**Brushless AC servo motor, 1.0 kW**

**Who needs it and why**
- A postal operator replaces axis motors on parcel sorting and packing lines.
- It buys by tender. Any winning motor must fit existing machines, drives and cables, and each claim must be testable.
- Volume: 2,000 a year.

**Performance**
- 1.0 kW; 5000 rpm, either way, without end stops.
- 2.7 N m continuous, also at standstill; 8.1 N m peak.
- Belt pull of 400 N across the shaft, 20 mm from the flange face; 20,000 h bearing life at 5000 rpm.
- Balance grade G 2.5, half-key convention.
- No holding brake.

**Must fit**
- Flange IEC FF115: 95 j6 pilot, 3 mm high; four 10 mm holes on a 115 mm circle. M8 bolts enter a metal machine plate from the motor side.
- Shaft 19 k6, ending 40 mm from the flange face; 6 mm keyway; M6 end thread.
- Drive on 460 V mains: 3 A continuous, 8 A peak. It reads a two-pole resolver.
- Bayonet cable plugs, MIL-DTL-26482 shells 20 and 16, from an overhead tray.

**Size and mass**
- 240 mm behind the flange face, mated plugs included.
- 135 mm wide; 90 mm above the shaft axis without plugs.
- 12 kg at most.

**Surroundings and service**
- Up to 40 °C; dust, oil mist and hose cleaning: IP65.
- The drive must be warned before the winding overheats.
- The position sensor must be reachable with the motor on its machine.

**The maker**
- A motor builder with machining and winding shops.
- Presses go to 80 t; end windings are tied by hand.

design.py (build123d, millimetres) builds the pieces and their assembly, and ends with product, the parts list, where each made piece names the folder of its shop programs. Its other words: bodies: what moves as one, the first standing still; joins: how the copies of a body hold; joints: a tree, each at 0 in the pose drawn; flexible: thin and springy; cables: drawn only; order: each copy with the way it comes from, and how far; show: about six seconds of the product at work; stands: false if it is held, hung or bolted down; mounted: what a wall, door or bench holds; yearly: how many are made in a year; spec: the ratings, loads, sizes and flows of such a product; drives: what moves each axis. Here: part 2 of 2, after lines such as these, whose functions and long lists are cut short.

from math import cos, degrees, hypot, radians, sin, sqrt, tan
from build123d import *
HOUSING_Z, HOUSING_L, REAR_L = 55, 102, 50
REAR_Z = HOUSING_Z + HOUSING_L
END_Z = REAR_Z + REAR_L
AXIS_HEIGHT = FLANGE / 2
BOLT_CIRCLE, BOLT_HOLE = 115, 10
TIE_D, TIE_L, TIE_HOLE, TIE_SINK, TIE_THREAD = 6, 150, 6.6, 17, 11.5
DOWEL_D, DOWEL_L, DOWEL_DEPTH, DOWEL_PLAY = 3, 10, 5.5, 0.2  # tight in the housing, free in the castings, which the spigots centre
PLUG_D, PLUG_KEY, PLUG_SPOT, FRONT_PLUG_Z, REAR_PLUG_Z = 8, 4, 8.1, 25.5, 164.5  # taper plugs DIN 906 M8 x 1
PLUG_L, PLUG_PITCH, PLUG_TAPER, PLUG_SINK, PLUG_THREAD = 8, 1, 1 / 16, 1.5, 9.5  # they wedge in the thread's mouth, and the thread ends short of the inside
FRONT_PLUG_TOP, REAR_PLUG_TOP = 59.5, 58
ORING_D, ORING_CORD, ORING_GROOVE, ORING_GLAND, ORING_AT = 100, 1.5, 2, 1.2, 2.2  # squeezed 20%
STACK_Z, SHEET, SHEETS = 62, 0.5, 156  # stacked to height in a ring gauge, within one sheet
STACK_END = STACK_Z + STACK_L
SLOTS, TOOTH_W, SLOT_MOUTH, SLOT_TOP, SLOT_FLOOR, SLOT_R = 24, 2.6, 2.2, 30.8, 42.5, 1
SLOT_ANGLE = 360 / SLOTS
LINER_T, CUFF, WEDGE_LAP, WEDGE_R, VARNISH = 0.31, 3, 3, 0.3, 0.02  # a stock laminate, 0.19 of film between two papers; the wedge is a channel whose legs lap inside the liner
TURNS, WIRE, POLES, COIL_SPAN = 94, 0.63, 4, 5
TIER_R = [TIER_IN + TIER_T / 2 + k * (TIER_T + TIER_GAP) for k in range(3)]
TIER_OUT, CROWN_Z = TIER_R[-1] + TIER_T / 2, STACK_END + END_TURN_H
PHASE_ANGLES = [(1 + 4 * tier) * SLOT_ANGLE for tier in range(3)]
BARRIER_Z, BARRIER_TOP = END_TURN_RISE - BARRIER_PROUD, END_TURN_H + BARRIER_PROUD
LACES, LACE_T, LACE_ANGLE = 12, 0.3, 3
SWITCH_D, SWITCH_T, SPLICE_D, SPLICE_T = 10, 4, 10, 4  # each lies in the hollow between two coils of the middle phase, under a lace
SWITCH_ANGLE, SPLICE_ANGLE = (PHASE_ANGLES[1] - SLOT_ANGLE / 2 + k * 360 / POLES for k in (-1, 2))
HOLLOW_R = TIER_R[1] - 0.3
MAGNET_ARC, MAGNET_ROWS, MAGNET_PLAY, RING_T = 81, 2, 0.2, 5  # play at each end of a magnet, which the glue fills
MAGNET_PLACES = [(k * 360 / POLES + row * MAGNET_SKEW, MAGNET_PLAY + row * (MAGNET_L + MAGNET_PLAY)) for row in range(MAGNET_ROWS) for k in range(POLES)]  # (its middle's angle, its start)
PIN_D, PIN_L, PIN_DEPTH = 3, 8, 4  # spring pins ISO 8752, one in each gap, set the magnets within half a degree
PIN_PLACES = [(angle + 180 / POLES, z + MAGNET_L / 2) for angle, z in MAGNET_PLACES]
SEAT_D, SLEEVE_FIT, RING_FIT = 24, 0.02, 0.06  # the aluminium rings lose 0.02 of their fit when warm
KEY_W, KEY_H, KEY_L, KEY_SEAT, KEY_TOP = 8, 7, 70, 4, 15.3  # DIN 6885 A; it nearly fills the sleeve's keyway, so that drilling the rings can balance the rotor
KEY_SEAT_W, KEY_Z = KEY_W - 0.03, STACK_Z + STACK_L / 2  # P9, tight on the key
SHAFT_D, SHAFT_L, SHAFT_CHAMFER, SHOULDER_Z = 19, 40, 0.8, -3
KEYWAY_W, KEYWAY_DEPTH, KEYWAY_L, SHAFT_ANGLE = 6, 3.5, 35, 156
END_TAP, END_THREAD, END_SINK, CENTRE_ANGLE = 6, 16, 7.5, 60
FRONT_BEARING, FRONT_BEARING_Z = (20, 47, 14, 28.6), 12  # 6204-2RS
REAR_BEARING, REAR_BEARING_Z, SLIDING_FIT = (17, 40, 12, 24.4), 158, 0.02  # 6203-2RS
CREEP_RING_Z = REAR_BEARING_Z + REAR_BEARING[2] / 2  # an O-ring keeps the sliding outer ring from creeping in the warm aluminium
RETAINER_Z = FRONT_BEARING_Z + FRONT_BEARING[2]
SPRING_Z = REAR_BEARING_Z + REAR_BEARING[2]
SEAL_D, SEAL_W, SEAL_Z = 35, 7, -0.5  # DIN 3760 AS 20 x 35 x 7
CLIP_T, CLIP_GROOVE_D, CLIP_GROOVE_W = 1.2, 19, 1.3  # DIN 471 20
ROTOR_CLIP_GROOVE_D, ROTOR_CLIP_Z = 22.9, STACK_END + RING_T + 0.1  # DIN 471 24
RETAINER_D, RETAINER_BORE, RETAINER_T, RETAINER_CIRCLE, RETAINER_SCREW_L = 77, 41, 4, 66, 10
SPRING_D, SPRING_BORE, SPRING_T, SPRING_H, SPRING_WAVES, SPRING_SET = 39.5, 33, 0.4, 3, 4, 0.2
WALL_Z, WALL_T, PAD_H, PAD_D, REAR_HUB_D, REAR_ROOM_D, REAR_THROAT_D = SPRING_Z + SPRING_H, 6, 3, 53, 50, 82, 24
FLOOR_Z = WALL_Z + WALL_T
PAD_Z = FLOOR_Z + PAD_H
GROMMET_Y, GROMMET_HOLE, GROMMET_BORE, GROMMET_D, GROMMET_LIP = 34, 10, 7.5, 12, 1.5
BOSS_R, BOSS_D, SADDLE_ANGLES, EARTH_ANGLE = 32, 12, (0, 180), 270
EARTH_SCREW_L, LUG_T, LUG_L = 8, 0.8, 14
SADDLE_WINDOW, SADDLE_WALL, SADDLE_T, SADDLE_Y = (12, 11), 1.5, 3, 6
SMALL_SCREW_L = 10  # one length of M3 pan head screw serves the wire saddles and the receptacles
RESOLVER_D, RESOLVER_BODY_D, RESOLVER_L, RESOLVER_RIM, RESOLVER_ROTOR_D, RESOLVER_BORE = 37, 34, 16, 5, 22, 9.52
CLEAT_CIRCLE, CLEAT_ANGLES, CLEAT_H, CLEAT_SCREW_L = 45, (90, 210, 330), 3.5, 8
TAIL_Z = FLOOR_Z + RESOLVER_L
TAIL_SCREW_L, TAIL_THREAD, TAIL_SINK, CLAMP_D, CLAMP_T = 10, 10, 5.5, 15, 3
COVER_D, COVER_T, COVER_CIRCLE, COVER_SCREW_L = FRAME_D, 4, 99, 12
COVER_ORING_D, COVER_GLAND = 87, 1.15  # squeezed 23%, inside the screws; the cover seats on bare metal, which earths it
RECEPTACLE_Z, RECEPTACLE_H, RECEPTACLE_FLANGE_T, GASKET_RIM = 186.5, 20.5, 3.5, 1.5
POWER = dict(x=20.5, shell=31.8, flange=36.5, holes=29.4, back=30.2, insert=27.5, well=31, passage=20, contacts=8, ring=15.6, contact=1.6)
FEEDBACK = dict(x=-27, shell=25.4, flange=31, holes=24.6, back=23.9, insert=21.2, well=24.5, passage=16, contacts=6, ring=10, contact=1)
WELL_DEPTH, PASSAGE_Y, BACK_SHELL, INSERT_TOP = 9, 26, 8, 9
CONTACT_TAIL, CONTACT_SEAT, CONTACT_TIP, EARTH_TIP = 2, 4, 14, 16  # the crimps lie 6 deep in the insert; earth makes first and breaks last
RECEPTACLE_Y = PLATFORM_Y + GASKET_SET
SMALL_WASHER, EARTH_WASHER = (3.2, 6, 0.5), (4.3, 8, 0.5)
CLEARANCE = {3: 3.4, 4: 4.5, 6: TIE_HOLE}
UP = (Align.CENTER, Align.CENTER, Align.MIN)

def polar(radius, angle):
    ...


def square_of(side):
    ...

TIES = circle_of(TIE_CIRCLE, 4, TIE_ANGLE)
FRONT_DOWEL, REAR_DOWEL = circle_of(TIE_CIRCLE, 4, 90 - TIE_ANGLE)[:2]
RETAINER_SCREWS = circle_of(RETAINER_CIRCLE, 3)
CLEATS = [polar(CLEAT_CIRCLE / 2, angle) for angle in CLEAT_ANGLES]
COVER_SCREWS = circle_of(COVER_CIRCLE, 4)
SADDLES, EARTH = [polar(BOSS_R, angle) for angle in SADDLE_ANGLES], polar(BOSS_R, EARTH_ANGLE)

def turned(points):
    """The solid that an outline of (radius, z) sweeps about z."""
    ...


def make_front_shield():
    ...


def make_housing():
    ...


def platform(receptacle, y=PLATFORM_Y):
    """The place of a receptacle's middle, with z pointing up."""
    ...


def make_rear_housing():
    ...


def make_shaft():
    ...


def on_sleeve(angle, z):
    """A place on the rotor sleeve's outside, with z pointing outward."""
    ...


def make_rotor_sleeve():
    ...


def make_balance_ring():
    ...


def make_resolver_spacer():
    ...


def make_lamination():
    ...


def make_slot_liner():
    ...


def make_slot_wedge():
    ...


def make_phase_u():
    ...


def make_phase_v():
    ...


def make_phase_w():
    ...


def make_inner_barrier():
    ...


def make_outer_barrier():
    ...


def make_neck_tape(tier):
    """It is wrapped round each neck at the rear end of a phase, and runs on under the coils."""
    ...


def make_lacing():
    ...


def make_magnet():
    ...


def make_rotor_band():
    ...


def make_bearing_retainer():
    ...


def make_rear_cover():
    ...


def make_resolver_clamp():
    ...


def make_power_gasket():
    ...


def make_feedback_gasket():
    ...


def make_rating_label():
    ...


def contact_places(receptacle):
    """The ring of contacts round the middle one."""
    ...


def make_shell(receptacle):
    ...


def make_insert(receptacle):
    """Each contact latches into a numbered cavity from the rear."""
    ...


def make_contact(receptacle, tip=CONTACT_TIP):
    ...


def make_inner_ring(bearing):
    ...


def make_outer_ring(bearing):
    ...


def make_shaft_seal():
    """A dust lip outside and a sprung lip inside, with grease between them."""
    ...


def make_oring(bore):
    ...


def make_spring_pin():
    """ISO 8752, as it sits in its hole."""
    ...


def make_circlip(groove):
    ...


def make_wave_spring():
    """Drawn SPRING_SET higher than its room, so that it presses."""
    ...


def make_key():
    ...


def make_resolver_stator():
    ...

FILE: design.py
def make_resolver_rotor():
    bore, r = RESOLVER_BORE / 2, RESOLVER_ROTOR_D / 2
    with BuildPart() as rotor:
        add(turned([(bore, 0), (r - 2, 0), (r - 2, 3), (r, 3), (r, 9), (r - 2, 9), (r - 2, 12), (r, 12), (r, RESOLVER_L), (bore, RESOLVER_L)]))
    return rotor.part


def make_cleat():
    """It bridges from its heel, on +x, to the resolver's rim, so that its screw always presses the rim."""
    foot, lip, step = (CLEAT_CIRCLE - RESOLVER_D) / 2 - 0.2, (CLEAT_CIRCLE - RESOLVER_BODY_D) / 2 - 0.2, RESOLVER_RIM - PAD_H
    with BuildPart() as cleat:
        add(turned([(1.6, 0), (foot, 0), (foot, step), (lip, step), (lip, CLEAT_H), (1.6, CLEAT_H)]))
        with Locations((foot / 2, 0, 0)):
            Box(2 * foot, 2 * foot, 0.4, align=(Align.MAX, Align.CENTER, Align.MIN), mode=Mode.SUBTRACT)
    return cleat.part


def make_grommet():
    bore, r, lip = GROMMET_BORE / 2, GROMMET_HOLE / 2, GROMMET_D / 2
    with BuildPart() as grommet:
        add(turned([(bore + 0.7, -GROMMET_LIP), (lip - 0.5, -GROMMET_LIP), (lip, 0), (r, 0), (r, WALL_T), (lip, WALL_T), (lip - 0.5, WALL_T + GROMMET_LIP),
                    (bore + 0.7, WALL_T + GROMMET_LIP), (bore, WALL_T), (bore, 0)]))
    return grommet.part


def make_wire_saddle():
    """A window that latches shut over the leads, on a foot for one screw."""
    width, height = SADDLE_WINDOW
    with BuildPart() as saddle:
        with BuildSketch(Plane.XZ.offset(-SADDLE_Y)):
            with Locations((0, height / 2 + SADDLE_WALL)):
                RectangleRounded(width + 2 * SADDLE_WALL, height + 2 * SADDLE_WALL, 1 + SADDLE_WALL)
                RectangleRounded(width, height, 1, mode=Mode.SUBTRACT)
        extrude(amount=SADDLE_T / 2, both=True)
        with BuildSketch():
            Circle(4)
            Rectangle(8, SADDLE_Y, align=(Align.CENTER, Align.MIN))
            Circle(CLEARANCE[3] / 2, mode=Mode.SUBTRACT)
        extrude(amount=SADDLE_WALL)
    return saddle.part


def make_earth_lug():
    with BuildPart() as lug:
        with BuildSketch():
            Circle(4)
            Rectangle(3.6, LUG_L, align=(Align.CENTER, Align.MIN))
            Circle(2.15, mode=Mode.SUBTRACT)
        extrude(amount=LUG_T)
        with Locations((0, LUG_L, 2.1)):
            Cylinder(2, 6, rotation=(90, 0, 0), align=UP)
    return lug.part


def make_thermal_switch():
    with BuildPart() as switch:
        Cylinder(SWITCH_D / 2, SWITCH_T, rotation=(0, 90, 0))
        fillet(switch.edges().filter_by(GeomType.CIRCLE), 0.5)
    return switch.part


def make_star_splice():
    """A closed-end crimp in its cap, pressed flat."""
    with BuildPart() as splice:
        with BuildSketch(Plane.YZ):
            Circle(SPLICE_D / 2)
            Rectangle(SPLICE_D, SPLICE_D / 2, align=(Align.CENTER, Align.MIN))
        extrude(amount=SPLICE_T / 2, both=True)
    return splice.part


def shank(d, length):
    tip = 0.12 * d
    return [(d / 2, 0), (d / 2, tip - length), (d / 2 - tip, -length), (0, -length)]


def make_cap_screw(d, length):
    """ISO 4762."""
    head, key = {3: (5.5, 2.5), 4: (7, 3), 6: (10, 5)}[d]
    with BuildPart() as screw:
        add(turned([(0, d), (0.45 * head, d), (head / 2, 0.9 * d), (head / 2, 0), *shank(d, length)]))
        with BuildSketch(Plane.XY.offset(d)):
            RegularPolygon(key / 2, 6, major_radius=False)
        extrude(amount=-0.55 * d, mode=Mode.SUBTRACT)
    return screw.part


def make_pan_screw(d, length):
    """ISO 7045."""
    head, height = {3: (5.6, 2.4), 4: (8, 3.1)}[d]
    with BuildPart() as screw:
        Cylinder(head / 2, height, align=UP)
        fillet(screw.edges().sort_by(Axis.Z)[-1], height / 2)
        add(turned([(0, 0), *shank(d, length)]))
        with BuildSketch(Plane.XY.offset(height)):
            Rectangle(d, d / 4)
            Rectangle(d / 4, d)
        extrude(amount=-0.6 * height, mode=Mode.SUBTRACT)
    return screw.part


def make_button_screw():
    """ISO 7380 M4."""
    head, height, key = 7.6, 2.2, 2.5
    with BuildPart() as screw:
        Cylinder(head / 2, height, align=UP)
        fillet(screw.edges().sort_by(Axis.Z)[-1], height - 0.4)
        add(turned([(0, 0), *shank(4, RETAINER_SCREW_L)]))
        with BuildSketch(Plane.XY.offset(height)):
            RegularPolygon(key / 2, 6, major_radius=False)
        extrude(amount=-0.7 * height, mode=Mode.SUBTRACT)
    return screw.part


def make_plug():
    """DIN 906: its cone reaches the thread's diameter at the mouth of the hole."""
    r = lambda depth: (PLUG_D + (PLUG_SINK - depth) * PLUG_TAPER) / 2
    with BuildPart() as plug:
        add(turned([(0, 0), (r(0) - 0.5, 0), (r(0.5), -0.5), (r(PLUG_L), 0.5 - PLUG_L), (r(PLUG_L) - 0.5, -PLUG_L), (0, -PLUG_L)]))
        with BuildSketch():
            RegularPolygon(PLUG_KEY / 2, 6, major_radius=False)
        extrude(amount=-PLUG_L / 2, mode=Mode.SUBTRACT)
    return plug.part


def make_washer(bore, outside, thickness):
    with BuildPart() as washer:
        Cylinder(outside / 2, thickness, align=UP)
        Cylinder(bore / 2, thickness, align=UP, mode=Mode.SUBTRACT)
    return washer.part


def make_dowel():
    """ISO 2338 m6."""
    r = DOWEL_D / 2
    with BuildPart() as dowel:
        add(turned([(0, 0), (r - 0.3, 0), (r, 0.3), (r, DOWEL_L - 0.3), (r - 0.3, DOWEL_L), (0, DOWEL_L)]))
    return dowel.part


MOTOR = Location(Plane(origin=(0, 0, AXIS_HEIGHT), x_dir=(-1, 0, 0), z_dir=(0, 1, 0)))
ROTOR = MOTOR * Rot(0, 0, SHAFT_ANGLE)
FLIP = Rot(180, 0, 0)
RECEPTACLE_SCREWS = [MOTOR * platform(r, RECEPTACLE_Y) * Pos(x, y, RECEPTACLE_FLANGE_T) for r in (POWER, FEEDBACK) for x, y in square_of(r["holes"])]
SLOT_PLACES = [MOTOR * Rot(0, 0, k * SLOT_ANGLE) * Pos(0, 0, STACK_Z - CUFF) for k in range(SLOTS)]
STACK_ENDS = [MOTOR * Pos(0, 0, STACK_Z) * FLIP * Rot(0, 0, -SLOT_ANGLE), MOTOR * Pos(0, 0, STACK_END)]

if __name__ == "__main__":
    lamination, liner, wedge, magnet = make_lamination(), make_slot_liner(), make_slot_wedge(), make_magnet()
    inner_barrier, outer_barrier, lacing, balance_ring = make_inner_barrier(), make_outer_barrier(), make_lacing(), make_balance_ring()
    tie_bolt, retainer_screw, cleat_screw = make_cap_screw(TIE_D, TIE_L), make_button_screw(), make_cap_screw(3, CLEAT_SCREW_L)
    cover_screw, small_screw, washer = make_pan_screw(4, COVER_SCREW_L), make_pan_screw(3, SMALL_SCREW_L), make_washer(*SMALL_WASHER)
    plug, dowel, oring, cleat = make_plug(), make_dowel(), make_oring(ORING_D), make_cleat()
    pin, saddle = make_spring_pin(), make_wire_saddle()
    tape_v, tape_w = make_neck_tape(1), make_neck_tape(2)
    power_contact, feedback_contact = make_contact(POWER), make_contact(FEEDBACK)
    power, feedback = (MOTOR * platform(r, RECEPTACLE_Y) for r in (POWER, FEEDBACK))
    assembly = Compound(children=[
        MOTOR * make_front_shield(),  # Front shield-1
        MOTOR * make_housing(),  # Housing-1
        MOTOR * make_rear_housing(),  # Rear housing-1
        *[MOTOR * Pos(x, y, TIE_SINK) * FLIP * tie_bolt for x, y in TIES],  # Tie bolt
        *[MOTOR * Pos(x, y, z - DOWEL_L / 2) * dowel for (x, y), z in ((FRONT_DOWEL, HOUSING_Z), (REAR_DOWEL, REAR_Z))],  # Dowel
        *[MOTOR * Pos(0, 0, z) * oring for z in (HOUSING_Z + ORING_AT, REAR_Z - ORING_AT)],  # O-ring
        *[MOTOR * Pos(0, side * top, z) * Rot(-90 * side, 0, 0) * plug for top, z in ((FRONT_PLUG_TOP, FRONT_PLUG_Z), (REAR_PLUG_TOP, REAR_PLUG_Z)) for side in (1, -1)],  # Plug
        *[MOTOR * Pos(0, 0, STACK_Z + k * SHEET) * lamination for k in range(SHEETS)],  # Lamination
        *[place * liner for place in SLOT_PLACES],  # Slot liner
        *[place * wedge for place in SLOT_PLACES],  # Slot wedge
        MOTOR * Pos(0, 0, KEY_Z) * Rot(0, 0, PHASE_ANGLES[0]) * make_phase_u(),  # Phase U-1
        MOTOR * Pos(0, 0, KEY_Z) * Rot(0, 0, PHASE_ANGLES[1]) * make_phase_v(),  # Phase V-1
        MOTOR * Pos(0, 0, KEY_Z) * Rot(0, 0, PHASE_ANGLES[2]) * make_phase_w(),  # Phase W-1
        *[end * Pos(0, 0, BARRIER_Z) * inner_barrier for end in STACK_ENDS],  # Inner barrier
        *[end * Pos(0, 0, BARRIER_Z) * outer_barrier for end in STACK_ENDS],  # Outer barrier
        MOTOR * Pos(0, 0, STACK_Z) * Rot(0, 0, PHASE_ANGLES[1]) * mirror(tape_v, Plane.XY),  # Front tape V-1
        MOTOR * Pos(0, 0, STACK_END) * Rot(0, 0, PHASE_ANGLES[1]) * tape_v,  # Rear tape V-1
        MOTOR * Pos(0, 0, STACK_Z) * Rot(0, 0, PHASE_ANGLES[2]) * mirror(tape_w, Plane.XY),  # Front tape W-1
        MOTOR * Pos(0, 0, STACK_END) * Rot(0, 0, PHASE_ANGLES[2]) * tape_w,  # Rear tape W-1
        *[end * lacing for end in STACK_ENDS],  # Lacing
        MOTOR * Rot(0, 0, SWITCH_ANGLE) * Pos(HOLLOW_R, 0, STACK_END + BARRIER_TOP - SWITCH_D / 2) * make_thermal_switch(),  # Thermal switch-1
        MOTOR * Rot(0, 0, SPLICE_ANGLE) * Pos(HOLLOW_R, 0, STACK_END + BARRIER_TOP - SPLICE_D / 2) * make_star_splice(),  # Star splice-1
        ROTOR * make_shaft(),  # Shaft-1
        ROTOR * Pos(SEAT_D / 2 - KEY_SEAT, 0, KEY_Z) * make_key(),  # Sleeve key-1
        ROTOR * Pos(0, 0, STACK_Z) * make_rotor_sleeve(),  # Rotor sleeve-1
        *[ROTOR * Pos(0, 0, z) * balance_ring for z in (STACK_Z - RING_T, STACK_END)],  # Balance ring
        *[ROTOR * Pos(0, 0, STACK_Z) * on_sleeve(*place) * Pos(0, 0, -PIN_DEPTH) * pin for place in PIN_PLACES],  # Magnet pin
        *[ROTOR * Rot(0, 0, angle - MAGNET_ARC / 2) * Pos(0, 0, STACK_Z + z) * magnet for angle, z in MAGNET_PLACES],  # Magnet
        ROTOR * Pos(0, 0, STACK_Z - RING_T + 0.5) * make_rotor_band(),  # Rotor band-1
        ROTOR * Pos(0, 0, FRONT_BEARING_Z) * make_inner_ring(FRONT_BEARING),  # Front bearing inner-1
        MOTOR * Pos(0, 0, FRONT_BEARING_Z) * make_outer_ring(FRONT_BEARING),  # Front bearing outer-1
        ROTOR * Pos(0, 0, REAR_BEARING_Z) * make_inner_ring(REAR_BEARING),  # Rear bearing inner-1
        MOTOR * Pos(0, 0, REAR_BEARING_Z) * make_outer_ring(REAR_BEARING),  # Rear bearing outer-1
        MOTOR * Pos(0, 0, CREEP_RING_Z) * make_oring(REAR_BEARING[1]),  # Bearing O-ring-1
        ROTOR * Pos(0, 0, FRONT_BEARING_Z - CLIP_T) * make_circlip(CLIP_GROOVE_D),  # Circlip-1
        ROTOR * Pos(0, 0, ROTOR_CLIP_Z) * make_circlip(ROTOR_CLIP_GROOVE_D),  # Rotor circlip-1
        MOTOR * Pos(0, 0, RETAINER_Z) * make_bearing_retainer(),  # Bearing retainer-1
        *[MOTOR * Pos(x, y, RETAINER_Z + RETAINER_T) * retainer_screw for x, y in RETAINER_SCREWS],  # Retainer screw
        MOTOR * Pos(0, 0, SEAL_Z) * make_shaft_seal(),  # Shaft seal-1
        MOTOR * Pos(0, 0, SPRING_Z - SPRING_SET / 2) * make_wave_spring(),  # Wave spring-1
        ROTOR * Pos(0, 0, SPRING_Z) * make_resolver_spacer(),  # Resolver spacer-1
        ROTOR * Pos(0, 0, FLOOR_Z) * make_resolver_rotor(),  # Resolver rotor-1
        ROTOR * Pos(0, 0, TAIL_Z) * make_resolver_clamp(),  # Resolver clamp-1
        ROTOR * Pos(0, 0, TAIL_Z + CLAMP_T) * make_cap_screw(4, TAIL_SCREW_L),  # Tail screw-1
        MOTOR * Pos(0, 0, FLOOR_Z) * make_resolver_stator(),  # Resolver stator-1
        *[MOTOR * Rot(0, 0, angle) * Pos(CLEAT_CIRCLE / 2, 0, PAD_Z) * cleat for angle in CLEAT_ANGLES],  # Cleat
        *[MOTOR * Pos(x, y, PAD_Z + CLEAT_H) * cleat_screw for x, y in CLEATS],  # Cleat screw
        MOTOR * Pos(0, GROMMET_Y, WALL_Z) * make_grommet(),  # Grommet-1
        *[MOTOR * Pos(x, y, PAD_Z) * saddle for x, y in SADDLES],  # Wire saddle
        *[MOTOR * Pos(x, y, PAD_Z + SADDLE_WALL) * small_screw for x, y in SADDLES],  # Saddle screw
        MOTOR * Pos(*EARTH, PAD_Z) * Rot(0, 0, -90) * make_earth_lug(),  # Earth lug-1
        MOTOR * Pos(*EARTH, PAD_Z + LUG_T) * make_washer(*EARTH_WASHER),  # Earth washer-1
        MOTOR * Pos(*EARTH, PAD_Z + LUG_T + EARTH_WASHER[2]) * make_pan_screw(4, EARTH_SCREW_L),  # Earth screw-1
        MOTOR * platform(POWER) * make_power_gasket(),  # Power gasket-1
        power * make_shell(POWER),  # Power receptacle-1
        power * make_insert(POWER),  # Power insert-1
        *[power * Pos(x, y) * power_contact for x, y in contact_places(POWER)],  # Power contact
        power * make_contact(POWER, EARTH_TIP),  # Earth contact-1
        MOTOR * platform(FEEDBACK) * make_feedback_gasket(),  # Feedback gasket-1
        feedback * make_shell(FEEDBACK),  # Feedback receptacle-1
        feedback * make_insert(FEEDBACK),  # Feedback insert-1
        *[feedback * Pos(x, y) * feedback_contact for x, y in (*contact_places(FEEDBACK), (0, 0))],  # Feedback contact
        *[place * washer for place in RECEPTACLE_SCREWS],  # Receptacle washer
        *[place * Pos(0, 0, SMALL_WASHER[2]) * small_screw for place in RECEPTACLE_SCREWS],  # Receptacle screw
        MOTOR * Pos(0, 0, END_Z - COVER_GLAND / 2) * make_oring(COVER_ORING_D),  # Cover O-ring-1
        MOTOR * Pos(0, 0, END_Z) * make_rear_cover(),  # Rear cover-1
        *[MOTOR * Pos(x, y, END_Z + COVER_T) * cover_screw for x, y in COVER_SCREWS],  # Cover screw
        MOTOR * Pos(0, 0, END_Z + COVER_T) * make_rating_label(),  # Rating label-1
    ])


def point(x, y, z):
    """A point of the motor's own frame in the product's."""
    return [-x, z, AXIS_HEIGHT + y]


def way(x, y, z):
    return [-x, z, y]


def names(piece, count):
    return [f"{piece}-{k + 1}" for k in range(count)]


def lead(d, colour, *corners):
    """A wire along straight runs, with a bend of a good three diameters at each corner."""
    corners = [Vector(c) for c in corners]
    runs = [(b - a).normalized() for a, b in zip(corners, corners[1:])]
    through = [(corners[0], runs[0])]
    for corner, before, after in zip(corners[1:], runs, runs[1:]):
        reach = 3.2 * d * tan(radians(before.get_angle(after) / 2))
        through += [(corner - before * reach, before), (corner + after * reach, after)]
    through.append((corners[-1], runs[-1]))
    return {"d": d, "finish": f"{colour} plastic", "through": [["stator", point(*p), way(*v)] for p, v in through]}


PHASE_LEAD, SWITCH_LEAD, RESOLVER_LEAD, LOOP_Y = 1.5, 1.1, 0.9, -16
LEAD_Z = STACK_END + BARRIER_TOP + LACE_T + PHASE_LEAD / 2 + 0.1


def to_contact(receptacle, place):
    """Up the passage under a receptacle to the crimp end of the contact at that place."""
    x, z = receptacle["x"] + place[0], RECEPTACLE_Z - place[1]
    return (x, PASSAGE_Y + (4 if receptacle is POWER else -2), z), (x, RECEPTACLE_Y - CONTACT_TAIL, z)


def service_loop(side, z):
    """Down through a wire saddle and back: with the saddle open, the receptacle lifts 60 mm out of its well."""
    inner, outer = (side * (BOSS_R + k * (SADDLE_WINDOW[0] / 2 - 1)) for k in (-1, 1))
    return (inner, 2 * SADDLE_Y, z), (inner, LOOP_Y, z), (outer, LOOP_Y, z), (outer, 2 * SADDLE_Y, z)


def stator_lead(d, colour, start, r, angles, x, y, height, contact):
    """Over the end turns at radius r, through the grommet at x, y from its middle, and round its loop to a power contact."""
    z = PAD_Z + height
    return lead(d, colour, start, *[(*polar(r, angle), LEAD_Z) for angle in angles], (x, GROMMET_Y + y, LEAD_Z), (x, GROMMET_Y + y, z),
                *service_loop(1, z), *to_contact(POWER, contact_places(POWER)[contact]))


def phase_lead(tier, colour, start, angles, x, y):
    on_crown = (*polar(TIER_R[tier], start), CROWN_Z + PHASE_LEAD / 2)
    return stator_lead(PHASE_LEAD, colour, on_crown, TIER_R[tier], angles, x, y, 5.5 + 1.6 * tier, tier)


def switch_lead(side, x, y, height, contact):
    r = HOLLOW_R + 0.8 * side
    on_rim = (*polar(r, SWITCH_ANGLE + 6), STACK_END + BARRIER_TOP - 2)
    return stator_lead(SWITCH_LEAD, "blue", on_rim, r, [SWITCH_ANGLE + turn for turn in (18, 50, 80)], x, y, height, contact)


def star_lead(tier, side):
    r, top = TIER_R[tier], STACK_END + BARRIER_TOP + SWITCH_LEAD / 2
    return lead(SWITCH_LEAD, "white", (*polar(r, SPLICE_ANGLE + 27 * side), CROWN_Z + SWITCH_LEAD / 2), (*polar(r, SPLICE_ANGLE + 17 * side), LEAD_Z),
                (*polar(HOLLOW_R + 1.2 * (tier - 1), SPLICE_ANGLE + 5 * side), top))


def resolver_lead(colour, height, place):
    z, y = PAD_Z + height, 2 * SADDLE_Y
    return lead(RESOLVER_LEAD, colour, (-sqrt((RESOLVER_BODY_D / 2) ** 2 - y ** 2), y, z), *service_loop(-1, z), *to_contact(FEEDBACK, place))


def earth_lead():
    (x, y), low, high = EARTH, PAD_Z + 2.1, PAD_Z + SADDLE_WINDOW[1] + 1
    return lead(PHASE_LEAD, "green", (x + LUG_L, y, low), (x + LUG_L + 5, y, low), (BOSS_R, LOOP_Y - 4, high), (BOSS_R, 2 * SADDLE_Y, RECEPTACLE_Z), *to_contact(POWER, (0, 0)))


def made(folder, material, finish):
    return {"folder": folder, "material": material, "finish": finish}


def locked(screw):
    return {"bought": f"{screw} with thread lock", "finish": "blackened steel"}


def winding(phase):
    """The wire is bought, and wound in place."""
    return {"bought": f"enamelled copper wire {WIRE}, grade 2, class H, phase {phase}: {POLES} coils of {TURNS} turns", "material": "copper", "finish": "copper", "grams": 330}


def contact(bought, grams):
    return {"bought": bought, "material": "brass C260", "finish": "brass", "grams": grams}


def receptacle_parts(name, bought, grams, contact_grams):
    return {f"{name} receptacle": {"bought": bought, "material": "aluminium 6061-T6", "finish": "blackened steel", "grams": grams},
            f"{name} insert": {"bought": bought, "material": "rubber", "finish": "black rubber", "grams": grams / 3},
            f"{name} contact": contact(bought, contact_grams)}


def put(copies, side=None, travel=30, **more):
    step = {"put": [copies] if isinstance(copies, str) else copies, **more}
    return {**step, "from": side, "travel": travel} if side else step


def radial(angle):
    return way(*polar(1, angle), 0)


FRONT, REAR, ABOVE, BELOW = way(0, 0, -1), way(0, 0, 1), way(0, 1, 0), way(0, -1, 0)
PAINT = "#322e30 paint"
LAMINATIONS, PHASES, MAGNETS = names("Lamination", SHEETS), ["Phase U-1", "Phase V-1", "Phase W-1"], names("Magnet", POLES * MAGNET_ROWS)
RESOLVER = "frameless brushless resolver, size 15, two-pole, 7 V 10 kHz, with three screened twisted pairs"
POWER_RECEPTACLE = "bayonet receptacle, shell 20, conductive black zinc-nickel, 9 crimp pins with leading earth, 600 V 13 A"
FEEDBACK_RECEPTACLE = "bayonet receptacle, shell 16, conductive black zinc-nickel, 7 crimp pins, 50 V 7.5 A"
PINS, TAPES = names("Magnet pin", len(PIN_PLACES)), {f"{end} tape {phase}": f"Phase {phase}-1" for phase in "VW" for end in ("Front", "Rear")}

product = {
    "name": "AC servo motor 1 kW, 108 mm frame",
    "yearly": 2000,
    "pieces": {
        "Front shield": made("front_shield", "cast iron", "#4f4a4b paint"),
        "Housing": made("housing", "aluminium 6063-T6", PAINT),
        "Rear housing": made("rear_housing", "aluminium A356", PAINT),
        "Rear cover": made("rear_cover", "aluminium 5052-H32", PAINT),
        "Shaft": made("shaft", "steel C45", "steel"),
        "Rotor sleeve": made("rotor_sleeve", "free-cutting steel 11SMnPb30", "steel"),
        "Balance ring": made("balance_ring", "aluminium 6061-T6", "aluminium"),
        "Resolver spacer": made("resolver_spacer", "stainless steel 303", "stainless steel"),
        "Bearing retainer": made("bearing_retainer", "structural steel S355", "zinc steel"),
        "Resolver clamp": made("resolver_clamp", "stainless steel 304", "stainless steel"),
        "Lamination": made("lamination", "electrical steel M400-50A", "steel"),  # non-oriented silicon steel to EN 10106; its coat insulates sheet from sheet
        "Slot liner": made("slot_liner", "PET", "#e9e0c4 plastic"),  # aramid, polyester and aramid laminate NMN, class F (155 C)
        "Slot wedge": made("slot_wedge", "PET", "#e9e0c4 plastic"),  # the same laminate, class F (155 C)
        "Inner barrier": made("inner_barrier", "PET", "#e9e0c4 plastic"),  # the same laminate, class F (155 C)
        "Outer barrier": made("outer_barrier", "PET", "#e9e0c4 plastic"),  # the same laminate, class F (155 C)
        "Power gasket": made("power_gasket", "rubber NBR", "black rubber"),
        "Feedback gasket": made("feedback_gasket", "rubber NBR", "black rubber"),
        "Rating label": made("rating_label", "PET", "#c9c9c9 plastic"),
        **{f"Phase {phase}": winding(phase) for phase in "UVW"},
        **{tape: {"bought": "aramid insulating tape 0.1 x 6, class H, half lapped", "material": "fabric", "finish": "white fabric", "grams": 1} for tape in TAPES},
        "Lacing": {"bought": "glass lacing tape 2 x 0.3", "material": "fabric", "finish": "white fabric", "grams": 2},
        "Thermal switch": {"bought": "bimetal thermal switch in an insulating cap, normally closed, 140 C, 250 V 2.5 A", "finish": "white plastic", "grams": 2},
        "Star splice": {"bought": "closed-end crimp splice 1.5 mm2 in a class H cap", "finish": "yellow plastic", "grams": 1},

        "Magnet": {"bought": "La-Co ferrite arc magnet, 0.44 T, 390 kA/m, R28.5 x R21.55 x 38.7, 81 degrees", "finish": "#35353a paint", "grams": 46.5},
        "Rotor band": {"bought": "epoxy glass banding tape 0.25 x 20, two layers", "material": "fabric", "finish": "#c9b46a plastic", "grams": 14},
        "Sleeve key": {"bought": f"parallel key DIN 6885 A {KEY_W} x {KEY_H} x {KEY_L}", "material": "steel C45", "finish": "steel", "grams": 30},
        "Magnet pin": {"bought": f"slotted spring pin ISO 8752 {PIN_D} x {PIN_L}, A2", "material": "stainless spring steel 301", "finish": "stainless steel", "grams": 0.3},
        "Front bearing inner": {"bought": "BEARING 6204"},
        "Front bearing outer": {"bought": "BEARING 6204"},
        "Rear bearing inner": {"bought": "BEARING 6203"},
        "Rear bearing outer": {"bought": "BEARING 6203"},
        "Circlip": {"bought": "circlip DIN 471 20 x 1.2", "material": "spring steel", "finish": "blackened steel", "grams": 1.3, "flexible": True},
        "Rotor circlip": {"bought": "circlip DIN 471 24 x 1.2", "material": "spring steel", "finish": "blackened steel", "grams": 1.8, "flexible": True},
        "Wave spring": {"bought": "wave spring washer 33 x 39.5 x 0.4, 4 mm free, 120 N at 3 mm", "material": "spring steel", "finish": "blackened steel", "grams": 1.2, "flexible": True},
        "Shaft seal": {"bought": "rotary shaft seal DIN 3760 AS 20 x 35 x 7 FKM, double lip, packed with high-temperature grease", "material": "rubber FKM", "finish": "black rubber", "grams": 7},
        "O-ring": {"bought": f"ORING {ORING_D}x{ORING_CORD}"},
        "Cover O-ring": {"bought": f"ORING {COVER_ORING_D}x{ORING_CORD}"},
        "Bearing O-ring": {"bought": f"ORING {REAR_BEARING[1]}x{ORING_CORD}", "material": "rubber FKM", "finish": "black rubber"},
        "Wire saddle": {"bought": "screw-down locking wire saddle 12 x 11, heat-stabilised nylon", "material": "PA6-GF30", "finish": "white plastic", "grams": 0.5},
        "Grommet": {"bought": "silicone grommet 7.5 x 10 x 6", "material": "silicone", "finish": "black rubber", "grams": 0.5},
        "Resolver stator": {"bought": RESOLVER, "finish": "steel", "grams": 48},
        "Resolver rotor": {"bought": RESOLVER, "finish": "copper", "grams": 24},
        "Cleat": {"bought": "synchro mounting cleat for M3", "material": "stainless steel 304", "finish": "stainless steel", "grams": 1.5},
        "Earth lug": {"bought": "crimp ring terminal M4, 1 mm2", "material": "copper", "finish": "zinc steel", "grams": 1},
        **receptacle_parts("Power", POWER_RECEPTACLE, 30, 0.45),
        "Earth contact": contact(POWER_RECEPTACLE, 0.47),
        **receptacle_parts("Feedback", FEEDBACK_RECEPTACLE, 20, 0.22),
        "Tie bolt": locked(f"ISO4762 M{TIE_D}x{TIE_L}"),
        "Plug": {"bought": "taper plug DIN 906 M8 x 1 with thread sealant", "material": "free-cutting steel 11SMnPb30", "finish": "blackened steel", "grams": 2.5,
                 "threads": [{"male": True, "d": PLUG_D, "pitch": PLUG_PITCH, "from": [0, 0, 0], "to": [0, 0, -PLUG_L]}]},
        "Dowel": {"bought": f"ISO2338 {DOWEL_D}x{DOWEL_L}"},
        "Retainer screw": locked(f"ISO7380 M4x{RETAINER_SCREW_L}"),
        "Tail screw": locked(f"ISO4762 M4x{TAIL_SCREW_L}"),
        "Cleat screw": locked(f"ISO4762 M3x{CLEAT_SCREW_L}"),
        "Saddle screw": locked(f"ISO7045 M3x{SMALL_SCREW_L}"),
        "Earth screw": {"bought": f"ISO7045 M4x{EARTH_SCREW_L}"},
        "Earth washer": {"bought": "serrated lock washer DIN 6798 A M4", "material": "spring steel", "finish": "zinc steel", "grams": 0.15},
        "Cover screw": locked(f"ISO7045 M4x{COVER_SCREW_L}"),
        "Receptacle screw": {"bought": f"ISO7045 M3x{SMALL_SCREW_L}, black zinc-nickel", "finish": "blackened steel"},
        "Receptacle washer": {"bought": "serrated lock washer DIN 6798 A M3, captive on its screw", "material": "spring steel", "finish": "blackened steel", "grams": 0.08},
    },
    "bodies": {
        "stator": ["Front shield-1"],
        "rotor": ["Shaft-1", "Sleeve key-1", "Rotor sleeve-1", *names("Balance ring", 2), *PINS, *MAGNETS, "Rotor band-1", "Front bearing inner-1", "Rear bearing inner-1",
                  "Circlip-1", "Rotor circlip-1", "Resolver spacer-1", "Resolver rotor-1", "Resolver clamp-1", "Tail screw-1"],
    },
    "joins": [
        *[[a, b, "weld"] for a, b in zip(LAMINATIONS, LAMINATIONS[1:])],  # TIG seams along the six notches
        *[[sheet, "Housing-1", "press"] for sheet in LAMINATIONS],  # shrunk in
        *[[liner, LAMINATIONS[SHEETS // 2], "glue"] for liner in names("Slot liner", SLOTS)],  # this and the next four by the impregnating varnish
        *[[copy, PHASES[-(k // 2) % 3], "glue"] for piece in ("Slot liner", "Slot wedge") for k, copy in enumerate(names(piece, SLOTS))],
        *[[barrier, "Phase V-1", "glue"] for barrier in names("Inner barrier", 2) + names("Outer barrier", 2)],
        ["Thermal switch-1", "Phase V-1", "glue"],
        ["Star splice-1", "Phase V-1", "glue"],
        *[[lacing, "Phase W-1", "tie"] for lacing in names("Lacing", 2)],
        *[[f"{tape}-1", phase, "tie"] for tape, phase in TAPES.items()],
        *[[pin, "Rotor sleeve-1", "press"] for pin in PINS],
        *[[piece, "Shaft-1", "press"] for piece in ("Rotor sleeve-1", "Sleeve key-1", *names("Balance ring", 2), "Front bearing inner-1", "Rear bearing inner-1")],  # sleeve and rings go on warm
        *[[magnet, "Rotor sleeve-1", "glue"] for magnet in MAGNETS],
        *[["Rotor band-1", ring, "glue"] for ring in names("Balance ring", 2)],
        ["Shaft seal-1", "Front shield-1", "press"],
        *[[dowel, "Housing-1", "press"] for dowel in names("Dowel", 2)],
        *[[f"{name} insert-1", f"{name} receptacle-1", "press"] for name in ("Power", "Feedback")],  # pressed and bonded by their maker
        ["Rating label-1", "Rear cover-1", "glue"],
    ],
    "joints": [{"name": "shaft", "type": "hinge", "on": "stator", "moves": "rotor", "at": point(0, 0, FRONT_BEARING_Z), "axis": FRONT}],
    "drives": [{"joint": "shaft", "by": [LAMINATIONS[SHEETS // 4], "Magnet-1"], "rated": 2.7, "peak": 8.1, "speed": 30000, "brake": False}],
    # Power: the external drive's 650 V bus (460 V mains) gives three phases of 2.45 A, 7.3 A peak, to power contacts 1, 2 and 3; 0.5 mm2 ETFE leads reach U, V and W,
    #   whose other ends meet in the star splice. Contacts 4 and 8 (brake option) and 6 (cable shield) stay free. Fuses, current limit and overload model are the drive's.
    # Earth: the middle contact, to the lug on the rear housing. Each receptacle's shell is bonded to that housing by its four screws, in bare threads and on serrated washers.
    # Thermal switch: 24 V, 0.1 A from the drive's fault chain over power contacts 5 and 7, 9 mm from the nearest phase. Stop button and contactor are in that chain, in the cabinet.
    # Resolver: 7 V 10 kHz, 50 mA excitation from the drive over feedback contacts 1 and 2; sine returns over 3 and 4, cosine over 5 and 6; contact 7 takes the screens' drain wire.
    #   The twisted pairs are drawn as single wires
    "cables": [
        phase_lead(0, "black", 153, [133], -1, -1.9), phase_lead(1, "red", 124, [107], -1.6, 0), phase_lead(2, "white", 153, [135, 110], -0.6, 2.1),
        star_lead(0, 1), star_lead(1, 1), star_lead(2, -1),
        switch_lead(-1, 1.5, -1, 2.7, 6), switch_lead(1, 1.7, 0.8, 4, 4),
        earth_lead(),
        *map(resolver_lead, ("red", "white", "yellow", "blue", "orange", "black", "green"), (8, 9, 7, 5, 3, 4, 6), (*contact_places(FEEDBACK), (0, 0))),
    ],
    "order": [
        {"group": "wound stator", "steps": [
            put(LAMINATIONS[0]),
            *[put(sheet, REAR, 5) for sheet in LAMINATIONS[1:]],
            put(names("Slot liner", SLOTS), REAR, 82),
            # The inserting machine draws coils and wedges in together; then the end turns are pressed to shape
            put(names("Slot wedge", SLOTS), REAR, 85),
            *[put(phase, in_place="wound") for phase in reversed(PHASES)],
            put([f"{tape}-1" for tape in TAPES], in_place="wound"),
            put(["Inner barrier-1", "Outer barrier-1"], FRONT, 19),
            put(["Inner barrier-2", "Outer barrier-2"], REAR, 19),
            put(["Thermal switch-1", "Star splice-1"], REAR, 11),
            put(names("Lacing", 2), in_place="tied"),  # then the stator is varnished and baked
        ]},
        {"group": "frame", "steps": [
            put("Housing-1"),
            put("@wound stator", REAR, 130),  # a fixture holds it by a weld notch, with its leads toward the platform
            put("Dowel-1", FRONT, 10),
            put("Dowel-2", REAR, 10),
        ]},
        {"group": "rotor", "steps": [
            put("Shaft-1"),
            put("Balance ring-1", REAR, 140),
            put("Sleeve key-1", radial(SHAFT_ANGLE), 10),
            put("Rotor sleeve-1", REAR, 135),
            put("Balance ring-2", REAR, 60),
            put("Rotor circlip-1", REAR, 50),
            *[put(pin, radial(SHAFT_ANGLE + angle), 15) for pin, (angle, _) in zip(PINS, PIN_PLACES)],
            *[put(magnet, radial(SHAFT_ANGLE + angle), 20) for magnet, (angle, _) in zip(MAGNETS, MAGNET_PLACES)],
            put("Rotor band-1", in_place="wound"),  # then the rotor is balanced and magnetised
            put(["Rear bearing inner-1", "Rear bearing outer-1"], REAR, 40),
        ]},
        {"group": "rear end", "steps": [
            put("Rear housing-1"),
            put("Grommet-1", REAR, 40),
            put("Wave spring-1", FRONT, 25),
            put("Bearing O-ring-1", FRONT, 20),
            put("O-ring-2", FRONT, 10),
            put(names("Wire saddle", 2), REAR, 35),
            put(names("Saddle screw", 2), REAR, 40),
        ]},
        put("Front shield-1"),
        put("O-ring-1", REAR, 10),
        put(["Front bearing inner-1", "Front bearing outer-1"], REAR, 55),
        put("Bearing retainer-1", REAR, 40),
        put(names("Retainer screw", 3), REAR, 45),
        put("@rotor", REAR, 105),  # pressed in, while a sleeve through the seal's bore backs the inner ring
        put("Circlip-1", FRONT, 55),
        put("@frame", REAR, 160),
        put("@rear end", REAR, 45),  # the stator's leads, with their contacts crimped on, go through the grommet first
        put(names("Tie bolt", 4), FRONT, 175),
        put("Resolver spacer-1", REAR, 45),
        put(["Resolver rotor-1", "Resolver stator-1"], REAR, 35),
        put("Resolver clamp-1", REAR, 20),
        put("Tail screw-1", REAR, 30),
        put(names("Cleat", 3), REAR, 35),
        put(names("Cleat screw", 3), REAR, 40),  # tightened once the resolver is turned to the winding's zero
        put(["Power gasket-1", "Feedback gasket-1"], ABOVE, 10),
        # Above the platform the leads' contacts are latched into the keyed inserts; then the slack is drawn back and shut into the saddles
        put(["Power receptacle-1", "Power insert-1", *names("Power contact", POWER["contacts"]), "Earth contact-1"], ABOVE, 20),
        put(["Feedback receptacle-1", "Feedback insert-1", *names("Feedback contact", FEEDBACK["contacts"] + 1)], ABOVE, 20),
        put(names("Receptacle washer", 8), ABOVE, 25),  # they come captive on their screws and go in with them
        put(names("Receptacle screw", 8), ABOVE, 35),
        put("Earth lug-1", REAR, 35),  # its lead comes down the well with the power receptacle
        put("Earth washer-1", REAR, 35),
        put("Earth screw-1", REAR, 40),
        put("Cover O-ring-1", REAR, 10),
        put("Rear cover-1", REAR, 10),
        put(names("Cover screw", 4), REAR, 20),
        put(["Plug-1", "Plug-3"], ABOVE, 15),
        put(["Plug-2", "Plug-4"], BELOW, 15),
        put("Shaft seal-1", FRONT, 50),
        put("Rating label-1", REAR, 10),
    ],
    "show": [*[{"move": {"shaft": 120 * k}, "seconds": 0.7} for k in (1, 2, 3)], {"move": {"shaft": 1440}, "seconds": 2.4, "steady": True}, {"move": {"shaft": 0}, "seconds": 2}],
    "stands": False,
    "mounted": ["Front shield-1"],
    "spec": {
        "grams": 10000, "volts": 460, "watts": 1000, "ip": 65,
        "mates": [["Front shield-1", f"PCD {BOLT_CIRCLE}"], ["Shaft-1", f"M{END_TAP}"]],
        "loads": [{"on": "Shaft-1", "newtons": 400, "way": BELOW, "at": point(0, 0, -SHAFT_L / 2)}, {"joint": "shaft", "newton_metres": 8.1}],
    },
}
